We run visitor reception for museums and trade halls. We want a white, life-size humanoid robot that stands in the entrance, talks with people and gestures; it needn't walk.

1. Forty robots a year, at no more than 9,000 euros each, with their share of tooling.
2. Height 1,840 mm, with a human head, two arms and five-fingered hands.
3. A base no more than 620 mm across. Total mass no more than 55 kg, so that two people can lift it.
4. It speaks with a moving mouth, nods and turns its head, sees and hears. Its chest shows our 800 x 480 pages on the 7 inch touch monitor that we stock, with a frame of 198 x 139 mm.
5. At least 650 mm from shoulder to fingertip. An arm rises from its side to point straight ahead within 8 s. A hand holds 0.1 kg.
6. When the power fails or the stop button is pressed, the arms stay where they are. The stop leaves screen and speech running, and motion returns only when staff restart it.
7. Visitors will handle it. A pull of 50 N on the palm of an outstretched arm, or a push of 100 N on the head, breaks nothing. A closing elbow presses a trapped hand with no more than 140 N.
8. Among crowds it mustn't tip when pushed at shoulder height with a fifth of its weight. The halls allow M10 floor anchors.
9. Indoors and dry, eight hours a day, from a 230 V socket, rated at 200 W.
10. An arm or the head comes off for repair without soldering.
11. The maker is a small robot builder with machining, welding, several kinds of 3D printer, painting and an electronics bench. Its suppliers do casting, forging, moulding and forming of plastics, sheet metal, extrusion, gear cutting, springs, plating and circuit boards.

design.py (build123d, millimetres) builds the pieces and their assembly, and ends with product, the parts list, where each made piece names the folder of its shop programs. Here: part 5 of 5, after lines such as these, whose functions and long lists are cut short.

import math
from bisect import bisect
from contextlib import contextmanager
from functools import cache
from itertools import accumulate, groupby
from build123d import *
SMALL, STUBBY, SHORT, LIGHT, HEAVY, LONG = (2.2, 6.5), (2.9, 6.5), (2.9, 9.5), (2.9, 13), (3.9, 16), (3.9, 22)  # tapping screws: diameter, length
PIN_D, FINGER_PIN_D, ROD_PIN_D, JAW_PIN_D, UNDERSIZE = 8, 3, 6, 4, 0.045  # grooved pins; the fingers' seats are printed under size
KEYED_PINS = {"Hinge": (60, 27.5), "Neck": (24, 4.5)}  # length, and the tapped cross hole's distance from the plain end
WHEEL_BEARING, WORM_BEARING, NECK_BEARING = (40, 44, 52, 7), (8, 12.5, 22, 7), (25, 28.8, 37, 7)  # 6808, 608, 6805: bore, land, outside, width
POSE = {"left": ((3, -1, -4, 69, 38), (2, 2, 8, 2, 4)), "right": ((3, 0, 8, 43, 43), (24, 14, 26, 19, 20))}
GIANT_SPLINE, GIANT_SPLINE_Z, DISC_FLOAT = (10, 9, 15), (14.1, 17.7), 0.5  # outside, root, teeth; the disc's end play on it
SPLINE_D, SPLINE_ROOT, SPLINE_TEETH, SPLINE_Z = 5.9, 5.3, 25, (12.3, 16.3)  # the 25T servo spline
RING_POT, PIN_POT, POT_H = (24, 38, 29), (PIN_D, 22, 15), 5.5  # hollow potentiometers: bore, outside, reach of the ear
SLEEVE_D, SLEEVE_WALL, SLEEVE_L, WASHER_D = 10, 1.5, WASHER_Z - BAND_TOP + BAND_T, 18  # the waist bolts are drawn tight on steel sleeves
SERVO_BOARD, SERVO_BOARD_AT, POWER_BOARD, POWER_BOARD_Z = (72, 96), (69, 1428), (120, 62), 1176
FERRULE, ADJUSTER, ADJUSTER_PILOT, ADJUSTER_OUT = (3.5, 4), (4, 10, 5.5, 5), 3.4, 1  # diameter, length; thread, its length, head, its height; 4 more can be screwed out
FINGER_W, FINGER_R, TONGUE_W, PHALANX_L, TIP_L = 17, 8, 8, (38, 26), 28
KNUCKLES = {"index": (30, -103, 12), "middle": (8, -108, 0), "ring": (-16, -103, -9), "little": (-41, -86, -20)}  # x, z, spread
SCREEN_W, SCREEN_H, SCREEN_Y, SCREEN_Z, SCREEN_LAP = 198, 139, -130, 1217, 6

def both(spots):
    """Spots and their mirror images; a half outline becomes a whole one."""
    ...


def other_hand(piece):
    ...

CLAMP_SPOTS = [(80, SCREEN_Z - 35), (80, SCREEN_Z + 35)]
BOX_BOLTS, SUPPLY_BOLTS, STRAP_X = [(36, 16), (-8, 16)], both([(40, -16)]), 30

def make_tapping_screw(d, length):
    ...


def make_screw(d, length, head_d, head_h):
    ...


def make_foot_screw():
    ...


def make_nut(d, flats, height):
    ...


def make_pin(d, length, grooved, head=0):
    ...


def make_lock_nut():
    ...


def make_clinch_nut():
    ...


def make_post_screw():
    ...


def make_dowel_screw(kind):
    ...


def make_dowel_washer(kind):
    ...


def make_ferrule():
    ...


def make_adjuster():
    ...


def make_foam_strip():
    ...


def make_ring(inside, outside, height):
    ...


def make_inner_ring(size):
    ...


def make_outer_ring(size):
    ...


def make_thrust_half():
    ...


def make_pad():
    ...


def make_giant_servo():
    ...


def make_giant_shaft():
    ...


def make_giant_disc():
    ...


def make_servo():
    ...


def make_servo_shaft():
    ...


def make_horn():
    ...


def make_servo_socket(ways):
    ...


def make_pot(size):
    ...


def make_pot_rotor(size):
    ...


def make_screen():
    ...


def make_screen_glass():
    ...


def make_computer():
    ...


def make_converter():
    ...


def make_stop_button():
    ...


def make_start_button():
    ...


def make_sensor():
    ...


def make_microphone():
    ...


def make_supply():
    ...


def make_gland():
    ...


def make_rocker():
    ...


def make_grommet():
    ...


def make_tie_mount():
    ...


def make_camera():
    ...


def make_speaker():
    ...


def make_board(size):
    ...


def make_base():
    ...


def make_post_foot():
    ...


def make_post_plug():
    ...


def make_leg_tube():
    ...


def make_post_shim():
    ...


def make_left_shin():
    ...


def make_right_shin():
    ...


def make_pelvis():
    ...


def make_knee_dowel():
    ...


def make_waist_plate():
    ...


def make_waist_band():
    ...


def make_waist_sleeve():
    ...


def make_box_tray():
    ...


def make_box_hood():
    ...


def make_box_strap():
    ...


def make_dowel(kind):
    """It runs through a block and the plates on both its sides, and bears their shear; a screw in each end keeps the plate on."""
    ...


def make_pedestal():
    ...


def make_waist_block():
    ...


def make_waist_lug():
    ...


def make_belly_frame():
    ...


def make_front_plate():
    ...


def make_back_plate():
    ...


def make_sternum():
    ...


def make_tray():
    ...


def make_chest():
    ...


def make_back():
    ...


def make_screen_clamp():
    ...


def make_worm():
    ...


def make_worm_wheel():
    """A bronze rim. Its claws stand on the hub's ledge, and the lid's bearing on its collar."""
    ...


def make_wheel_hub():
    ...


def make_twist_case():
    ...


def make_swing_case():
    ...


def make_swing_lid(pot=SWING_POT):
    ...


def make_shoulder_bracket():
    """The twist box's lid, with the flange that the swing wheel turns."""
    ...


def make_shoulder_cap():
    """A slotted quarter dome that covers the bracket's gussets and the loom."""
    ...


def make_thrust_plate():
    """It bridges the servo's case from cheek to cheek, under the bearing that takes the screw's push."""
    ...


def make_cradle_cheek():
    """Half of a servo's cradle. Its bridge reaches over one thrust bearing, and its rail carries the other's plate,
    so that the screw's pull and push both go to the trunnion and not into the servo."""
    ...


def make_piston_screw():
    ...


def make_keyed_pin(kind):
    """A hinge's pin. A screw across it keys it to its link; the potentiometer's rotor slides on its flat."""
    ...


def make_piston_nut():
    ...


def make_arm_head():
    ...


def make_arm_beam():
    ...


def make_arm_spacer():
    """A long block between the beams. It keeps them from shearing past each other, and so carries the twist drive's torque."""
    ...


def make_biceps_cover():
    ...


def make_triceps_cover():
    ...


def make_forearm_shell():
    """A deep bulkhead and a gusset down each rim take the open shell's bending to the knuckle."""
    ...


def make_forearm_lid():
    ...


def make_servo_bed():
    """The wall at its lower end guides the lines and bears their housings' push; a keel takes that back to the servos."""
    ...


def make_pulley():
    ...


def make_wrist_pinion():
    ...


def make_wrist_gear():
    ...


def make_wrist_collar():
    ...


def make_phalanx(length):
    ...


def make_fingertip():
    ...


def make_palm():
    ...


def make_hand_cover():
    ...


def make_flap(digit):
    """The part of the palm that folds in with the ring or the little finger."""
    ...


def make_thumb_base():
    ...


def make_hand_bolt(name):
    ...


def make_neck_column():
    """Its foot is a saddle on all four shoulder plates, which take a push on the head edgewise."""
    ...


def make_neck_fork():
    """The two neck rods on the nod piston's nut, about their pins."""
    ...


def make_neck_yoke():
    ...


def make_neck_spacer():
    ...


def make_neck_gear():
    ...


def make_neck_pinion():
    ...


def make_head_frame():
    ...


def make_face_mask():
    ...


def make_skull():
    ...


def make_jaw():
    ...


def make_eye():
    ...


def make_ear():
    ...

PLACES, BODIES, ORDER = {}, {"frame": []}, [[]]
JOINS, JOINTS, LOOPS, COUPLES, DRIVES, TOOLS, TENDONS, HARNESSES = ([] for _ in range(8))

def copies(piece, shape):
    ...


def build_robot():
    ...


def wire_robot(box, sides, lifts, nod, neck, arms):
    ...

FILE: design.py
CUT_LENGTHS = {
    "Mains": [760, 22, 23, 31, 53, 66], "Supply earth": [70], "Hood earth": [135], "Feed": [41, 1155, 80], "Left 24 V": [60],
    "Left 6 V": [70, 110], "Left serial": [145, 100], "Right 24 V": [60], "Right 6 V": [70, 130], "Right serial": [145, 90], "Stop": [110, 175],
    "Computer": [120, 110], "Presence": [100], "Picture": [195], "Touch": [205], "Hearing": [175, 85, 75],
    "Head": [115, 100, 125, 87, 352, 75, 85, 95, 130, 165, 125, 150, 175], "Nod": [30, 75, 26, 112, 130, 135],
    "Left arm": [100, 75, 95, 85, 50, 95, 17, 110, 22, 125, 272, 120, 185, 80, 90, 150, 110, 25, 25, 26, 28, 30, 33], "Left thumb": [155],
    "Left index": [90], "Left middle": [90], "Left ring": [115], "Left little": [160], "Left wrist": [39], "Left swing feedback": [65],
    "Left twist feedback": [65], "Left elbow feedback": [50, 90, 50],
    "Right arm": [100, 75, 95, 85, 50, 95, 17, 110, 22, 125, 272, 120, 185, 80, 90, 150, 110, 25, 25, 26, 28, 30, 33], "Right thumb": [155],
    "Right index": [90], "Right middle": [90], "Right ring": [115], "Right little": [160], "Right wrist": [39], "Right swing feedback": [65],
    "Right twist feedback": [65], "Right elbow feedback": [50, 90, 50],
}


if __name__ == "__main__":
    wire_robot(*build_robot())
    assembly = Compound(children=[
        *copies("Base", make_base()),  # Base
        *copies("Post foot", make_post_foot()),  # Post foot
        *copies("Leg tube", make_leg_tube()),  # Leg tube
        *copies("Post plug", make_post_plug()),  # Post plug
        *copies("Post shim", make_post_shim()),  # Post shim
        *copies("Waist sleeve", make_waist_sleeve()),  # Waist sleeve
        *copies("Hinge pin", make_keyed_pin("Hinge")),  # Hinge pin
        *copies("Neck pin", make_keyed_pin("Neck")),  # Neck pin
        *copies("Frame dowel", make_dowel("Frame")),  # Frame dowel
        *copies("Arm dowel", make_dowel("Arm")),  # Arm dowel
        *copies("Thrust plate", make_thrust_plate()),  # Thrust plate
        *copies("Waist plate", make_waist_plate()),  # Waist plate
        *copies("Left shin", make_left_shin()),  # Left shin
        *copies("Right shin", make_right_shin()),  # Right shin
        *copies("Pelvis", make_pelvis()),  # Pelvis
        *copies("Knee dowel", make_knee_dowel()),  # Knee dowel
        *copies("Waist band", make_waist_band()),  # Waist band
        *copies("Box tray", make_box_tray()),  # Box tray
        *copies("Box hood", make_box_hood()),  # Box hood
        *copies("Box strap", make_box_strap()),  # Box strap
        *copies("Pedestal", make_pedestal()),  # Pedestal
        *copies("Belly frame", make_belly_frame()),  # Belly frame
        *copies("Tray", make_tray()),  # Tray
        *copies("Screen clamp", make_screen_clamp()),  # Screen clamp
        *copies("Chest", make_chest()),  # Chest
        *copies("Back", make_back()),  # Back
        *copies("Arm head", make_arm_head()),  # Arm head
        *copies("Arm beam", make_arm_beam()),  # Arm beam
        *copies("Arm spacer", make_arm_spacer()),  # Arm spacer
        *copies("Servo bed", make_servo_bed()),  # Servo bed
        *copies("Left waist block", make_waist_block()),  # Left waist block
        *copies("Right waist block", other_hand(make_waist_block())),  # Right waist block
        *copies("Left waist lug", make_waist_lug()),  # Left waist lug
        *copies("Right waist lug", other_hand(make_waist_lug())),  # Right waist lug
        *copies("Left front plate", make_front_plate()),  # Left front plate
        *copies("Right front plate", other_hand(make_front_plate())),  # Right front plate
        *copies("Left back plate", make_back_plate()),  # Left back plate
        *copies("Right back plate", other_hand(make_back_plate())),  # Right back plate
        *copies("Left swing case", make_swing_case()),  # Left swing case
        *copies("Right swing case", other_hand(make_swing_case())),  # Right swing case
        *copies("Left swing lid", make_swing_lid()),  # Left swing lid
        *copies("Right swing lid", other_hand(make_swing_lid())),  # Right swing lid
        *copies("Left twist case", make_twist_case()),  # Left twist case
        *copies("Right twist case", other_hand(make_twist_case())),  # Right twist case
        *copies("Left shoulder bracket", make_shoulder_bracket()),  # Left shoulder bracket
        *copies("Right shoulder bracket", other_hand(make_shoulder_bracket())),  # Right shoulder bracket
        *copies("Left palm", make_palm()),  # Left palm
        *copies("Right palm", other_hand(make_palm())),  # Right palm
        *copies("Left hand cover", make_hand_cover()),  # Left hand cover
        *copies("Right hand cover", other_hand(make_hand_cover())),  # Right hand cover
        *copies("Left thumb base", make_thumb_base()),  # Left thumb base
        *copies("Right thumb base", other_hand(make_thumb_base())),  # Right thumb base

        *copies("Left ring flap", make_flap("ring")),  # Left ring flap
        *copies("Right ring flap", other_hand(make_flap("ring"))),  # Right ring flap
        *copies("Left little flap", make_flap("little")),  # Left little flap
        *copies("Right little flap", other_hand(make_flap("little"))),  # Right little flap
        *copies("Sternum", make_sternum()),  # Sternum
        *copies("Worm", make_worm()),  # Worm
        *copies("Worm wheel", make_worm_wheel()),  # Worm wheel
        *copies("Wheel hub", make_wheel_hub()),  # Wheel hub
        *copies("Cradle cheek", make_cradle_cheek()),  # Cradle cheek
        *copies("Cradle counter cheek", other_hand(make_cradle_cheek())),  # Cradle counter cheek
        *copies("Piston screw", make_piston_screw()),  # Piston screw
        *copies("Piston nut", make_piston_nut()),  # Piston nut
        *copies("Pulley", make_pulley()),  # Pulley
        *copies("Wrist pinion", make_wrist_pinion()),  # Wrist pinion
        *copies("Wrist gear", make_wrist_gear()),  # Wrist gear
        *copies("Fingertip", make_fingertip()),  # Fingertip
        *copies("Neck column", make_neck_column()),  # Neck column
        *copies("Neck fork", make_neck_fork()),  # Neck fork
        *copies("Neck yoke", make_neck_yoke()),  # Neck yoke
        *copies("Neck spacer", make_neck_spacer()),  # Neck spacer
        *copies("Neck gear", make_neck_gear()),  # Neck gear
        *copies("Neck pinion", make_neck_pinion()),  # Neck pinion
        *copies("Head frame", make_head_frame()),  # Head frame
        *copies("Biceps cover", make_biceps_cover()),  # Biceps cover
        *copies("Triceps cover", make_triceps_cover()),  # Triceps cover
        *copies("Forearm shell", make_forearm_shell()),  # Forearm shell
        *copies("Forearm lid", make_forearm_lid()),  # Forearm lid
        *copies("Skull", make_skull()),  # Skull
        *copies("Jaw", make_jaw()),  # Jaw
        *copies("Eye", make_eye()),  # Eye
        *copies("Face", make_face_mask()),  # Face
        *copies("Shoulder cap", make_shoulder_cap()),  # Shoulder cap
        *copies("Wrist collar", make_wrist_collar()),  # Wrist collar
        *copies("Ear", make_ear()),  # Ear
        *copies("Long phalanx", make_phalanx(PHALANX_L[0])),  # Long phalanx
        *copies("Short phalanx", make_phalanx(PHALANX_L[1])),  # Short phalanx
        *copies("Thumb bolt", make_hand_bolt("Thumb")),  # Thumb bolt
        *copies("Wrist bolt", make_hand_bolt("Wrist")),  # Wrist bolt
        *copies("Palm bolt", make_hand_bolt("Palm")),  # Palm bolt
        *copies("Servo board", make_board(SERVO_BOARD)),  # Servo board
        *copies("Power board", make_board(POWER_BOARD)),  # Power board
        *copies("Giant servo", make_giant_servo()),  # Giant servo
        *copies("Giant servo shaft", make_giant_shaft()),  # Giant servo shaft
        *copies("Giant servo disc", make_giant_disc()),  # Giant servo disc
        *copies("Standard servo", make_servo()),  # Standard servo
        *copies("Standard servo shaft", make_servo_shaft()),  # Standard servo shaft
        *copies("Servo horn", make_horn()),  # Servo horn
        *copies("Servo socket 4", make_servo_socket(4)),  # Servo socket 4
        *copies("Servo socket 6", make_servo_socket(6)),  # Servo socket 6
        *copies("Wheel potentiometer", make_pot(RING_POT)),  # Wheel potentiometer
        *copies("Wheel potentiometer rotor", make_pot_rotor(RING_POT)),  # Wheel potentiometer rotor
        *copies("Hinge potentiometer", make_pot(PIN_POT)),  # Hinge potentiometer
        *copies("Hinge potentiometer rotor", make_pot_rotor(PIN_POT)),  # Hinge potentiometer rotor
        *copies("Bearing 6808 inner", make_inner_ring(WHEEL_BEARING)),  # Bearing 6808 inner
        *copies("Bearing 6808 outer", make_outer_ring(WHEEL_BEARING)),  # Bearing 6808 outer
        *copies("Bearing 608 inner", make_inner_ring(WORM_BEARING)),  # Bearing 608 inner
        *copies("Bearing 608 outer", make_outer_ring(WORM_BEARING)),  # Bearing 608 outer
        *copies("Bearing 6805 inner", make_inner_ring(NECK_BEARING)),  # Bearing 6805 inner
        *copies("Bearing 6805 outer", make_outer_ring(NECK_BEARING)),  # Bearing 6805 outer
        *copies("Thrust bearing lower", make_thrust_half()),  # Thrust bearing lower
        *copies("Thrust bearing upper", make_thrust_half()),  # Thrust bearing upper
        *copies("Screen", make_screen()),  # Screen
        *copies("Screen glass", make_screen_glass()),  # Screen glass
        *copies("Computer", make_computer()),  # Computer
        *copies("Converter", make_converter()),  # Converter
        *copies("Supply", make_supply()),  # Supply
        *copies("Stop button", make_stop_button()),  # Stop button
        *copies("Stop button nut", make_nut(22, 27, 5)),  # Stop button nut
        *copies("Start button", make_start_button()),  # Start button
        *copies("Start button nut", make_nut(7, 10, 2)),  # Start button nut
        *copies("Microphone", make_microphone()),  # Microphone
        *copies("Presence sensor", make_sensor()),  # Presence sensor
        *copies("Camera", make_camera()),  # Camera
        *copies("Speaker", make_speaker()),  # Speaker
        *copies("Mains switch", make_rocker()),  # Mains switch
        *copies("Gland", make_gland()),  # Gland
        *copies("Gland nut", make_nut(12, 15, 3)),  # Gland nut
        *copies("Grommet", make_grommet()),  # Grommet
        *copies("Pad", make_pad()),  # Pad
        *copies("Piston pin", make_pin(PIN_D, 30, (10, 20))),  # Piston pin
        *copies("Finger pin", make_pin(FINGER_PIN_D, 16, (5.3, 10.7))),  # Finger pin
        *copies("Jaw pin", make_pin(JAW_PIN_D, 20, (1, 10))),  # Jaw pin
        *copies("Rod pin", make_pin(ROD_PIN_D, 25, (1, 12.5), 9)),  # Rod pin
        *copies("Line adjuster", make_adjuster()),  # Line adjuster
        *copies("Ferrule", make_ferrule()),  # Ferrule
        *copies("Frame screw", make_dowel_screw("Frame")),  # Frame screw
        *copies("Frame washer", make_dowel_washer("Frame")),  # Frame washer
        *copies("Arm screw", make_dowel_screw("Arm")),  # Arm screw
        *copies("Arm washer", make_dowel_washer("Arm")),  # Arm washer
        *copies("Disc shim", make_ring(3.2, 7, DISC_FLOAT)),  # Disc shim
        *copies("Earth screw", make_screw(4, 25, 8, 3.1)),  # Earth screw
        *copies("Hood earth screw", make_screw(4, 12, 8, 3.1)),  # Hood earth screw
        *copies("Lock nut", make_lock_nut()),  # Lock nut
        *copies("Clinch nut", make_clinch_nut()),  # Clinch nut
        *copies("Thrust washer", make_ring(4.3, 12, 1)),  # Thrust washer
        *copies("Thrust screw", make_screw(4, 10, 8, 3.1)),  # Thrust screw
        *copies("Tie mount", make_tie_mount()),  # Tie mount
        *copies("Foam strip", make_foam_strip()),  # Foam strip
        *copies("Foot screw", make_foot_screw()),  # Foot screw
        *copies("Post screw", make_post_screw()),  # Post screw
        *copies("Waist bolt", make_screw(6, 80, 10, 6)),  # Waist bolt
        *copies("Box screw", make_screw(4, 10, 8, 3.1)),  # Box screw
        *copies("Pan screw", make_screw(3, 6, 5.6, 2.4)),  # Pan screw
        *copies("Key screw", make_screw(3, 12, 5.6, 2.4)),  # Key screw
        *copies("Waist washer", make_ring(6.4, WASHER_D, 1.6)),  # Waist washer
        *copies("Toothed washer", make_ring(4.3, 8, 0.5)),  # Toothed washer
        *copies("Earth nut", make_nut(4, 7, 3.2)),  # Earth nut
        *copies("Tapping screw 2.2x6.5", make_tapping_screw(*SMALL)),  # Tapping screw 2.2x6.5
        *copies("Tapping screw 2.9x6.5", make_tapping_screw(*STUBBY)),  # Tapping screw 2.9x6.5
        *copies("Tapping screw 2.9x9.5", make_tapping_screw(*SHORT)),  # Tapping screw 2.9x9.5
        *copies("Tapping screw 2.9x13", make_tapping_screw(*LIGHT)),  # Tapping screw 2.9x13
        *copies("Tapping screw 3.9x16", make_tapping_screw(*HEAVY)),  # Tapping screw 3.9x16
        *copies("Tapping screw 3.9x22", make_tapping_screw(*LONG)),  # Tapping screw 3.9x22
    ])

    WHITE, BLACK, GLOSS = "#f2f2ec plastic", "#25262b plastic", "#f2f2ec paint"
    STEEL, SHEET = "mild steel S235", "steel DC01"
    GIANT, STANDARD = "giant servo HS-805BB 6 V 2.42 Nm", "standard servo MG996R 6 V 1.08 Nm"
    # The giant servos of worms and pistons turn on and on: their stop tab is cut off, and the joint's potentiometer is wired in for their own.
    tapped = lambda d, a, b: {"male": False, "d": d, "pitch": {3: 0.5, 4: 0.7, 7: 0.75, 12: 1.5, 22: 1}[d], "from": a, "to": b}
    cross_thread = lambda kind: tapped(3, *[(x, 0, KEYED_PINS[kind][1]) for x in (PIN_D / 2, -PIN_D / 2)])
    reach = lambda side, *angles: {f"{side} {axis}": to - now for axis, to, now in zip(("lift", "swing", "twist", "elbow", "wrist"), angles, POSE[side][0])}
    grip = lambda side, *angles: {f"{side} {digit}": to - now for digit, to, now in zip(("thumb", *KNUCKLES), angles, POSE[side][1])}
    rest = lambda side: {**reach(side, *POSE[side][0]), **grip(side, *POSE[side][1])}

    product = {
        "name": "Humanoid reception robot",
        "yearly": 40,
        "pieces": {
            "Base": {"folder": "base", "material": STEEL, "finish": "#7a7d80 paint"},
            "Post foot": {"folder": "post_foot", "material": STEEL, "finish": "grey paint"},
            "Leg tube": {"folder": "leg_tube", "material": STEEL, "finish": "grey paint"},
            "Post plug": {"folder": "post_plug", "material": STEEL, "finish": "grey paint"},
            "Post shim": {"folder": "post_shim", "material": STEEL, "finish": "zinc steel"},
            "Waist sleeve": {"folder": "waist_sleeve", "material": STEEL, "finish": "zinc steel"},
            "Hinge pin": {"folder": "hinge_pin", "material": "stainless steel 303", "finish": "steel", "threads": [cross_thread("Hinge")]},
            "Neck pin": {"folder": "neck_pin", "material": "stainless steel 303", "finish": "steel", "threads": [cross_thread("Neck")]},
            "Frame dowel": {"folder": "frame_dowel", "material": "aluminium 6061-T6", "finish": "aluminium"},
            "Arm dowel": {"folder": "arm_dowel", "material": "aluminium 6061-T6", "finish": "aluminium"},
            "Thrust plate": {"folder": "thrust_plate", "material": "structural steel S355", "finish": "zinc steel"},
            "Waist plate": {"folder": "waist_plate", "material": STEEL, "finish": GLOSS},
            "Left shin": {"folder": "left_shin", "material": "PA6", "finish": GLOSS},
            "Right shin": {"folder": "right_shin", "material": "PA6", "finish": GLOSS},
            "Pelvis": {"folder": "pelvis", "material": "PA6", "finish": GLOSS},
            "Knee dowel": {"folder": "knee_dowel", "material": "PA12", "finish": WHITE},
            "Waist band": {"folder": "waist_band", "material": "ABS", "finish": WHITE},
            "Box tray": {"folder": "box_tray", "material": SHEET, "finish": GLOSS},
            "Box hood": {"folder": "box_hood", "material": SHEET, "finish": GLOSS},
            "Box strap": {"folder": "box_strap", "material": "rubber", "finish": "black rubber"},
            "Pedestal": {"folder": "pedestal", "material": "ABS", "finish": WHITE},
            "Belly frame": {"folder": "belly_frame", "material": "ABS", "finish": WHITE},
            "Tray": {"folder": "tray", "material": "ABS", "finish": WHITE},
            "Screen clamp": {"folder": "screen_clamp", "material": "ABS", "finish": WHITE},
            "Chest": {"folder": "chest", "material": "ABS", "finish": WHITE},
            "Back": {"folder": "back", "material": "ABS", "finish": WHITE},
            "Arm head": {"folder": "arm_head", "material": "PA12", "finish": WHITE},
            "Arm beam": {"folder": "arm_beam", "material": "ABS", "finish": WHITE},
            "Arm spacer": {"folder": "arm_spacer", "material": "ABS", "finish": WHITE},
            "Servo bed": {"folder": "servo_bed", "material": "PA12", "finish": WHITE},
            "Left waist block": {"folder": "left_waist_block", "material": "ABS", "finish": BLACK},
            "Right waist block": {"folder": "right_waist_block", "material": "ABS", "finish": BLACK},
            "Left waist lug": {"folder": "left_waist_lug", "material": "ABS", "finish": WHITE},
            "Right waist lug": {"folder": "right_waist_lug", "material": "ABS", "finish": WHITE},
            "Left front plate": {"folder": "left_front_plate", "material": "PA12", "finish": WHITE},
            "Right front plate": {"folder": "right_front_plate", "material": "PA12", "finish": WHITE},
            "Left back plate": {"folder": "left_back_plate", "material": "PA12", "finish": WHITE},
            "Right back plate": {"folder": "right_back_plate", "material": "PA12", "finish": WHITE},
            "Left swing case": {"folder": "left_swing_case", "material": "PA12", "finish": WHITE},
            "Right swing case": {"folder": "right_swing_case", "material": "PA12", "finish": WHITE},
            "Left swing lid": {"folder": "left_swing_lid", "material": "PA12", "finish": WHITE},
            "Right swing lid": {"folder": "right_swing_lid", "material": "PA12", "finish": WHITE},
            "Left twist case": {"folder": "left_twist_case", "material": "PA12", "finish": WHITE},
            "Right twist case": {"folder": "right_twist_case", "material": "PA12", "finish": WHITE},
            "Left shoulder bracket": {"folder": "left_shoulder_bracket", "material": "PA12", "finish": WHITE},
            "Right shoulder bracket": {"folder": "right_shoulder_bracket", "material": "PA12", "finish": WHITE},
            "Left palm": {"folder": "left_palm", "material": "PA12", "finish": WHITE},
            "Right palm": {"folder": "right_palm", "material": "PA12", "finish": WHITE},
            "Left hand cover": {"folder": "left_hand_cover", "material": "PA12", "finish": WHITE},
            "Right hand cover": {"folder": "right_hand_cover", "material": "PA12", "finish": WHITE},
            "Left thumb base": {"folder": "left_thumb_base", "material": "PA12", "finish": WHITE},
            "Right thumb base": {"folder": "right_thumb_base", "material": "PA12", "finish": WHITE},
            "Left ring flap": {"folder": "left_ring_flap", "material": "PA12", "finish": WHITE},
            "Right ring flap": {"folder": "right_ring_flap", "material": "PA12", "finish": WHITE},
            "Left little flap": {"folder": "left_little_flap", "material": "PA12", "finish": WHITE},
            "Right little flap": {"folder": "right_little_flap", "material": "PA12", "finish": WHITE},
            "Sternum": {"folder": "sternum", "material": "PA12", "finish": WHITE},
            "Worm": {"folder": "worm", "material": "steel C45", "finish": "blackened steel"},
            "Worm wheel": {"folder": "worm_wheel", "material": "bronze CuAl10", "finish": "bronze"},
            "Wheel hub": {"folder": "wheel_hub", "material": "PA12", "finish": WHITE},
            "Cradle cheek": {"folder": "cradle_cheek", "material": "PA12", "finish": WHITE},
            "Cradle counter cheek": {"folder": "cradle_counter_cheek", "material": "PA12", "finish": WHITE},
            "Piston screw": {"folder": "piston_screw", "material": "PA12", "finish": WHITE},
            "Piston nut": {"folder": "piston_nut", "material": "PA12", "finish": WHITE},
            "Pulley": {"folder": "pulley", "material": "PA12", "finish": WHITE},
            "Wrist pinion": {"folder": "wrist_pinion", "material": "PA12", "finish": WHITE},
            "Wrist gear": {"folder": "wrist_gear", "material": "PA12", "finish": WHITE},
            "Fingertip": {"folder": "fingertip", "material": "PA12", "finish": WHITE},
            "Neck column": {"folder": "neck_column", "material": "PA12", "finish": WHITE},
            "Neck fork": {"folder": "neck_fork", "material": "PA12", "finish": WHITE},
            "Neck yoke": {"folder": "neck_yoke", "material": "PA12", "finish": WHITE},
            "Neck spacer": {"folder": "neck_spacer", "material": "PA12", "finish": WHITE},
            "Neck gear": {"folder": "neck_gear", "material": "PA12", "finish": WHITE},
            "Neck pinion": {"folder": "neck_pinion", "material": "PA12", "finish": WHITE},
            "Head frame": {"folder": "head_frame", "material": "PA12", "finish": WHITE},
            "Biceps cover": {"folder": "biceps_cover", "material": "PA12", "finish": GLOSS},
            "Triceps cover": {"folder": "triceps_cover", "material": "PA12", "finish": GLOSS},
            "Forearm shell": {"folder": "forearm_shell", "material": "PA12", "finish": GLOSS},
            "Forearm lid": {"folder": "forearm_lid", "material": "PA12", "finish": GLOSS},
            "Skull": {"folder": "skull", "material": "PA12", "finish": GLOSS},
            "Jaw": {"folder": "jaw", "material": "PA12", "finish": GLOSS},
            "Eye": {"folder": "eye", "material": "PA12", "finish": GLOSS},
            "Face": {"folder": "face", "material": "PA12", "finish": GLOSS},
            "Shoulder cap": {"folder": "shoulder_cap", "material": "PA12", "finish": BLACK},
            "Wrist collar": {"folder": "wrist_collar", "material": "PA12", "finish": BLACK},
            "Ear": {"folder": "ear", "material": "PA12", "finish": BLACK},
            "Long phalanx": {"folder": "long_phalanx", "material": "PA12", "finish": WHITE},
            "Short phalanx": {"folder": "short_phalanx", "material": "PA12", "finish": WHITE},
            "Thumb bolt": {"folder": "thumb_bolt", "material": "PA12", "finish": WHITE},
            "Wrist bolt": {"folder": "wrist_bolt", "material": "PA12", "finish": WHITE},
            "Palm bolt": {"folder": "palm_bolt", "material": "PA12", "finish": WHITE},
            "Servo board": {"folder": "servo_board", "material": "FR4", "finish": "green plastic"},
            "Power board": {"folder": "power_board", "material": "FR4", "finish": "green plastic"},
            "Giant servo": {"bought": GIANT, "finish": BLACK, "grams": 145},
            "Giant servo shaft": {"bought": GIANT, "finish": WHITE, "grams": 1, "threads": [tapped(3, (0, 0, GIANT_SPLINE_Z[1]), (0, 0, 10))]},
            "Giant servo disc": {"bought": "round servo horn 15T, 40 across", "material": "PA6", "finish": WHITE, "grams": 6},
            "Standard servo": {"bought": STANDARD, "finish": BLACK, "grams": 53},
            "Standard servo shaft": {"bought": STANDARD, "finish": "brass", "grams": 2, "threads": [tapped(3, (0, 0, SPLINE_Z[1]), (0, 0, 10))]},
            "Servo horn": {"bought": "round servo horn 25T, 20 across", "material": "PA6", "finish": BLACK, "grams": 1},
            "Servo socket 4": {"bought": "JST PA header, 4 ways", "material": "PA66", "finish": WHITE, "grams": 0.5},
            "Servo socket 6": {"bought": "JST PA header, 6 ways", "material": "PA66", "finish": WHITE, "grams": 0.7},
            "Wheel potentiometer": {"bought": "hollow-shaft potentiometer 5k, D bore 24", "finish": BLACK, "grams": 8},
            "Wheel potentiometer rotor": {"bought": "hollow-shaft potentiometer 5k, D bore 24", "finish": WHITE, "grams": 2},
            "Hinge potentiometer": {"bought": "hollow-shaft potentiometer 5k, D bore 8", "finish": BLACK, "grams": 3},
            "Hinge potentiometer rotor": {"bought": "hollow-shaft potentiometer 5k, D bore 8", "finish": WHITE, "grams": 1},
            "Bearing 6808 inner": {"bought": "ball bearing 6808-2RS 40x52x7", "finish": "steel", "grams": 13},
            "Bearing 6808 outer": {"bought": "ball bearing 6808-2RS 40x52x7", "finish": "steel", "grams": 20},
            "Bearing 608 inner": {"bought": "BEARING 608"},
            "Bearing 608 outer": {"bought": "BEARING 608"},
            "Bearing 6805 inner": {"bought": "BEARING 6805"},
            "Bearing 6805 outer": {"bought": "BEARING 6805"},
            "Thrust bearing lower": {"bought": "needle thrust bearing AXK 2035 with two washers AS 2035", "finish": "steel", "grams": 8},
            "Thrust bearing upper": {"bought": "needle thrust bearing AXK 2035 with two washers AS 2035", "finish": "steel", "grams": 8},
            "Screen": {"bought": "7 inch touch monitor 800x480 HDMI 5 V 3 W", "finish": BLACK, "grams": 420,
                       "threads": [tapped(4, (x, 22, z - SCREEN_Z), (x, 14, z - SCREEN_Z)) for x, z in both(CLAMP_SPOTS)]},
            "Screen glass": {"bought": "cover glass 154 x 86 x 1", "material": "glass", "finish": "#5b9be0 plastic", "grams": 33},
            "Computer": {"bought": "fanless mini computer 12-24 V 20 W with audio amplifier and microphone inputs", "finish": "dark grey paint", "grams": 520},
            "Converter": {"bought": "step-down converter module 24 V to 6 V 20 A, its limit set to 18 A", "finish": "aluminium", "grams": 85},
            "Supply": {"bought": "cased 4 x 2 inch power supply 230 V to 24 V DC 200 W, 260 W peak, with fuse", "finish": "steel", "grams": 330,
                       "threads": [tapped(3, (x, y, 0), (x, y, 6)) for x, y in SUPPLY_BOLTS]},
            "Stop button": {"bought": "emergency stop button 22 mm, latching, 1 NC, 24 V 3 A", "finish": "#c0281e plastic", "grams": 40,
                            "threads": [{**tapped(22, (0, 0, 0), (0, 0, -14)), "male": True}]},
            "Stop button nut": {"bought": "lock nut M22x1 for push buttons", "finish": BLACK, "grams": 2, "threads": [tapped(22, (0, 0, 0), (0, 0, 5))]},
            "Start button": {"bought": "push button 7 mm, momentary, 1 NO, 24 V 0.5 A", "finish": "green plastic", "grams": 3,
                             "threads": [{**tapped(7, (0, 0, 0), (0, 0, -8)), "male": True}]},
            "Start button nut": {"bought": "lock nut M7x0.75 for push buttons", "finish": "steel", "grams": 0.7, "threads": [tapped(7, (0, 0, 0), (0, 0, 2))]},
            "Microphone": {"bought": "electret microphone capsule 9.7 x 4.5", "finish": BLACK, "grams": 0.7},
            "Presence sensor": {"bought": "infrared presence sensor 5 V", "finish": BLACK, "grams": 25},
            "Camera": {"bought": "USB camera module 11 mm 5 V", "finish": BLACK, "grams": 6},
            "Speaker": {"bought": "speaker 40 mm 8 ohm 10 W", "finish": BLACK, "grams": 25},
            "Mains switch": {"bought": "SWITCH rocker"},
            "Gland": {"bought": "GLAND M12"},
            "Gland nut": {"bought": "gland lock nut M12x1.5", "finish": "grey plastic", "grams": 1, "threads": [tapped(12, (0, 0, 0), (0, 0, 3))]},
            "Grommet": {"bought": "grommet 6 x 10", "material": "rubber", "finish": "black rubber", "grams": 1},
            "Pad": {"bought": "FOOT 40x4"},
            "Piston pin": {"bought": "centre-grooved pin ISO 8742 8x30", "material": "stainless steel 303", "finish": "steel"},
            "Finger pin": {"bought": "centre-grooved pin ISO 8742 3x16", "material": "stainless steel 303", "finish": "steel"},
            "Jaw pin": {"bought": "end-grooved pin ISO 8741 4x20", "material": "stainless steel 303", "finish": "steel"},
            "Rod pin": {"bought": "headed end-grooved pin 6x25", "material": "stainless steel 303", "finish": "steel"},
            "Line adjuster": {"bought": "knurled Bowden barrel adjuster M4x10 for 1.8 housing", "material": "brass C360", "finish": "brass",
                              "threads": [{**tapped(ADJUSTER[0], (0, 0, 0), (0, 0, -ADJUSTER[1])), "male": True, "pitch": -0.7}]},
            "Ferrule": {"bought": "Bowden end ferrule 3.5x4 for 1.8 housing", "material": "brass C360", "finish": "brass"},
            "Frame screw": {"bought": "ISO7045 M6x16"},
            "Frame washer": {"bought": "large washer ISO 7093 6.4x18x1.6", "material": STEEL, "finish": "zinc steel"},
            "Arm screw": {"bought": "ISO7045 M4x12"},
            "Arm washer": {"bought": "large washer ISO 7093 4.3x12x1", "material": STEEL, "finish": "zinc steel"},
            "Disc shim": {"bought": "ISO7089 M3"},
            "Earth screw": {"bought": "ISO7045 M4x25"},
            "Hood earth screw": {"bought": "ISO7045 M4x12"},
            "Lock nut": {"bought": "ISO10511 M4"},
            "Clinch nut": {"bought": "CLINCH M3"},
            "Thrust washer": {"bought": "large washer ISO 7093 4.3x12x1", "material": STEEL, "finish": "zinc steel"},
            "Thrust screw": {"bought": "ISO7045 M4x10"},
            "Tie mount": {"bought": "self-adhesive cable tie mount 12.5 x 12.5", "material": "PA66", "finish": "white plastic", "grams": 0.4},
            "Foam strip": {"bought": "self-adhesive foam tape 6 x 4.5", "material": "foam", "finish": "black rubber", "grams": 0.4},
            "Foot screw": {"bought": "ISO10642 M8x25"},
            "Post screw": {"bought": "ISO7380 M10x30"},
            "Waist bolt": {"bought": "ISO4762 M6x80"},
            "Box screw": {"bought": "ISO7045 M4x10"},
            "Pan screw": {"bought": "ISO7045 M3x6"},
            "Key screw": {"bought": "ISO7045 M3x12"},
            "Waist washer": {"bought": "large washer ISO 7093 6.4x18x1.6", "material": STEEL, "finish": "zinc steel"},
            "Toothed washer": {"bought": "toothed lock washer DIN 6797 A 4.3", "material": "spring steel", "finish": "zinc steel", "grams": 0.2},
            "Earth nut": {"bought": "ISO4032 M4"},
            "Tapping screw 2.2x6.5": {"bought": "TAPPING 2.2x6.5"},
            "Tapping screw 2.9x6.5": {"bought": "TAPPING 2.9x6.5"},
            "Tapping screw 2.9x9.5": {"bought": "TAPPING 2.9x9.5"},
            "Tapping screw 2.9x13": {"bought": "TAPPING 2.9x13"},
            "Tapping screw 3.9x16": {"bought": "TAPPING 3.9x16"},
            "Tapping screw 3.9x22": {"bought": "TAPPING 3.9x22"},
        },
        "bodies": BODIES,
        "joins": JOINS,
        # The controller keeps the links apart: the hands off the body, the jaw shut beyond 40 of turn, the lift under 35 beyond 110 of swing.
        "joints": JOINTS,
        "loops": LOOPS,
        "couples": COUPLES,
        "drives": DRIVES,
        "tools": TOOLS,
        # 230 V, 1 A: cord, gland and rocker switch to the fused supply in the foot box (harness Mains).
        # Earth: the cord's core ends on a stud through base and tray; wires of their own go on to supply and hood.
        # 24 V, 8.3 A (10.8 for seconds): supply to power board J1, the only XT30 (Feed); through F2, 2 A, to the computer (Computer) and the start button.
        # Stop and start buttons: power board J2 (Stop). Stop drops relay K1, which cuts both converters, and so all servos; K1 stays off until start is pressed.
        # 6 V, 18 A each side: F1, 10 A, and K1 to a converter (Left and Right 24 V), converter to servo board J1 (Left and Right 6 V).
        # A gesture with the whole arm takes 12.5 A a side; all its joints at their rated torque, 17.8. The boards start their servos 20 ms apart,
        # and hold the arm still while its five fingers grip hard, which takes 11 A.
        # 5 V, 0.05 A each side: the computer feeds the boards' controllers at J5 (serial), so they run on through a stall or a stop, and report it.
        # Lift, swing, twist and elbow servos: their side's servo board J3; finger and wrist servos: J2. Each has a plug of its own (Left and Right arm).
        # Turn and jaw servos: left board J4 (Head). Nod servo: right board J4 (Nod).
        # Each servo has its driver inside, and a resettable fuse. A giant one takes 0.8 A free, 2.7 at its joint's rated torque and 5 stalled;
        # its fuse holds 3 A and trips at 5. A standard one stalls at 2.5 A (2.1 at the end of the hand's loom); its fuse holds 1.1 A and trips at 1.95.
        # Each board measures its elbow's current. Over 1.8 A while it closes beyond 60 degrees, 100 N in the crook, it opens the elbow again.
        # Joint potentiometers: each to its own servo's feedback input (the arm, Nod and feedback harnesses). The boards read the wipers of arms and head too:
        # they start from the pose that they find, and stop the pulses, and so the motor, of a joint that doesn't follow or leaves its range.
        # There are no brakes and no fans: worms and screws lock themselves. The cables below are the fingers' lines and their housings.
        "cables": TENDONS,
        "harnesses": HARNESSES,
        "order": ORDER[0],
        "show": [
            {"move": {"turn": -25, "nod": 10, **reach("right", 10, 38, 15, 55, 5), **grip("right", 5, 4, 4, 4, 4)}, "seconds": 3},
            {"move": {"jaw": 11, "nod": -4, **reach("right", 10, 38, 15, 67, 5), **grip("right", 30, 45, 45, 45, 45)}, "seconds": 1},
            {"move": {"jaw": 0, "nod": 8, **reach("right", 10, 38, 15, 55, 5), **grip("right", 5, 4, 4, 4, 4)}, "seconds": 1},
            {"move": {"turn": 40, "nod": 0, **rest("right"), **reach("left", 35, 38, 38, 42, 95), **grip("left", 25, 0, 62, 62, 62)}, "seconds": 3},
            {"move": {"jaw": 11}, "seconds": 0.5},
            {"move": {"turn": 0, "jaw": 0, **rest("left")}, "seconds": 3},
        ],
        "spec": {"grams": 48000, "size": [None, None, 1840], "volts": 230, "watts": 200},
    }
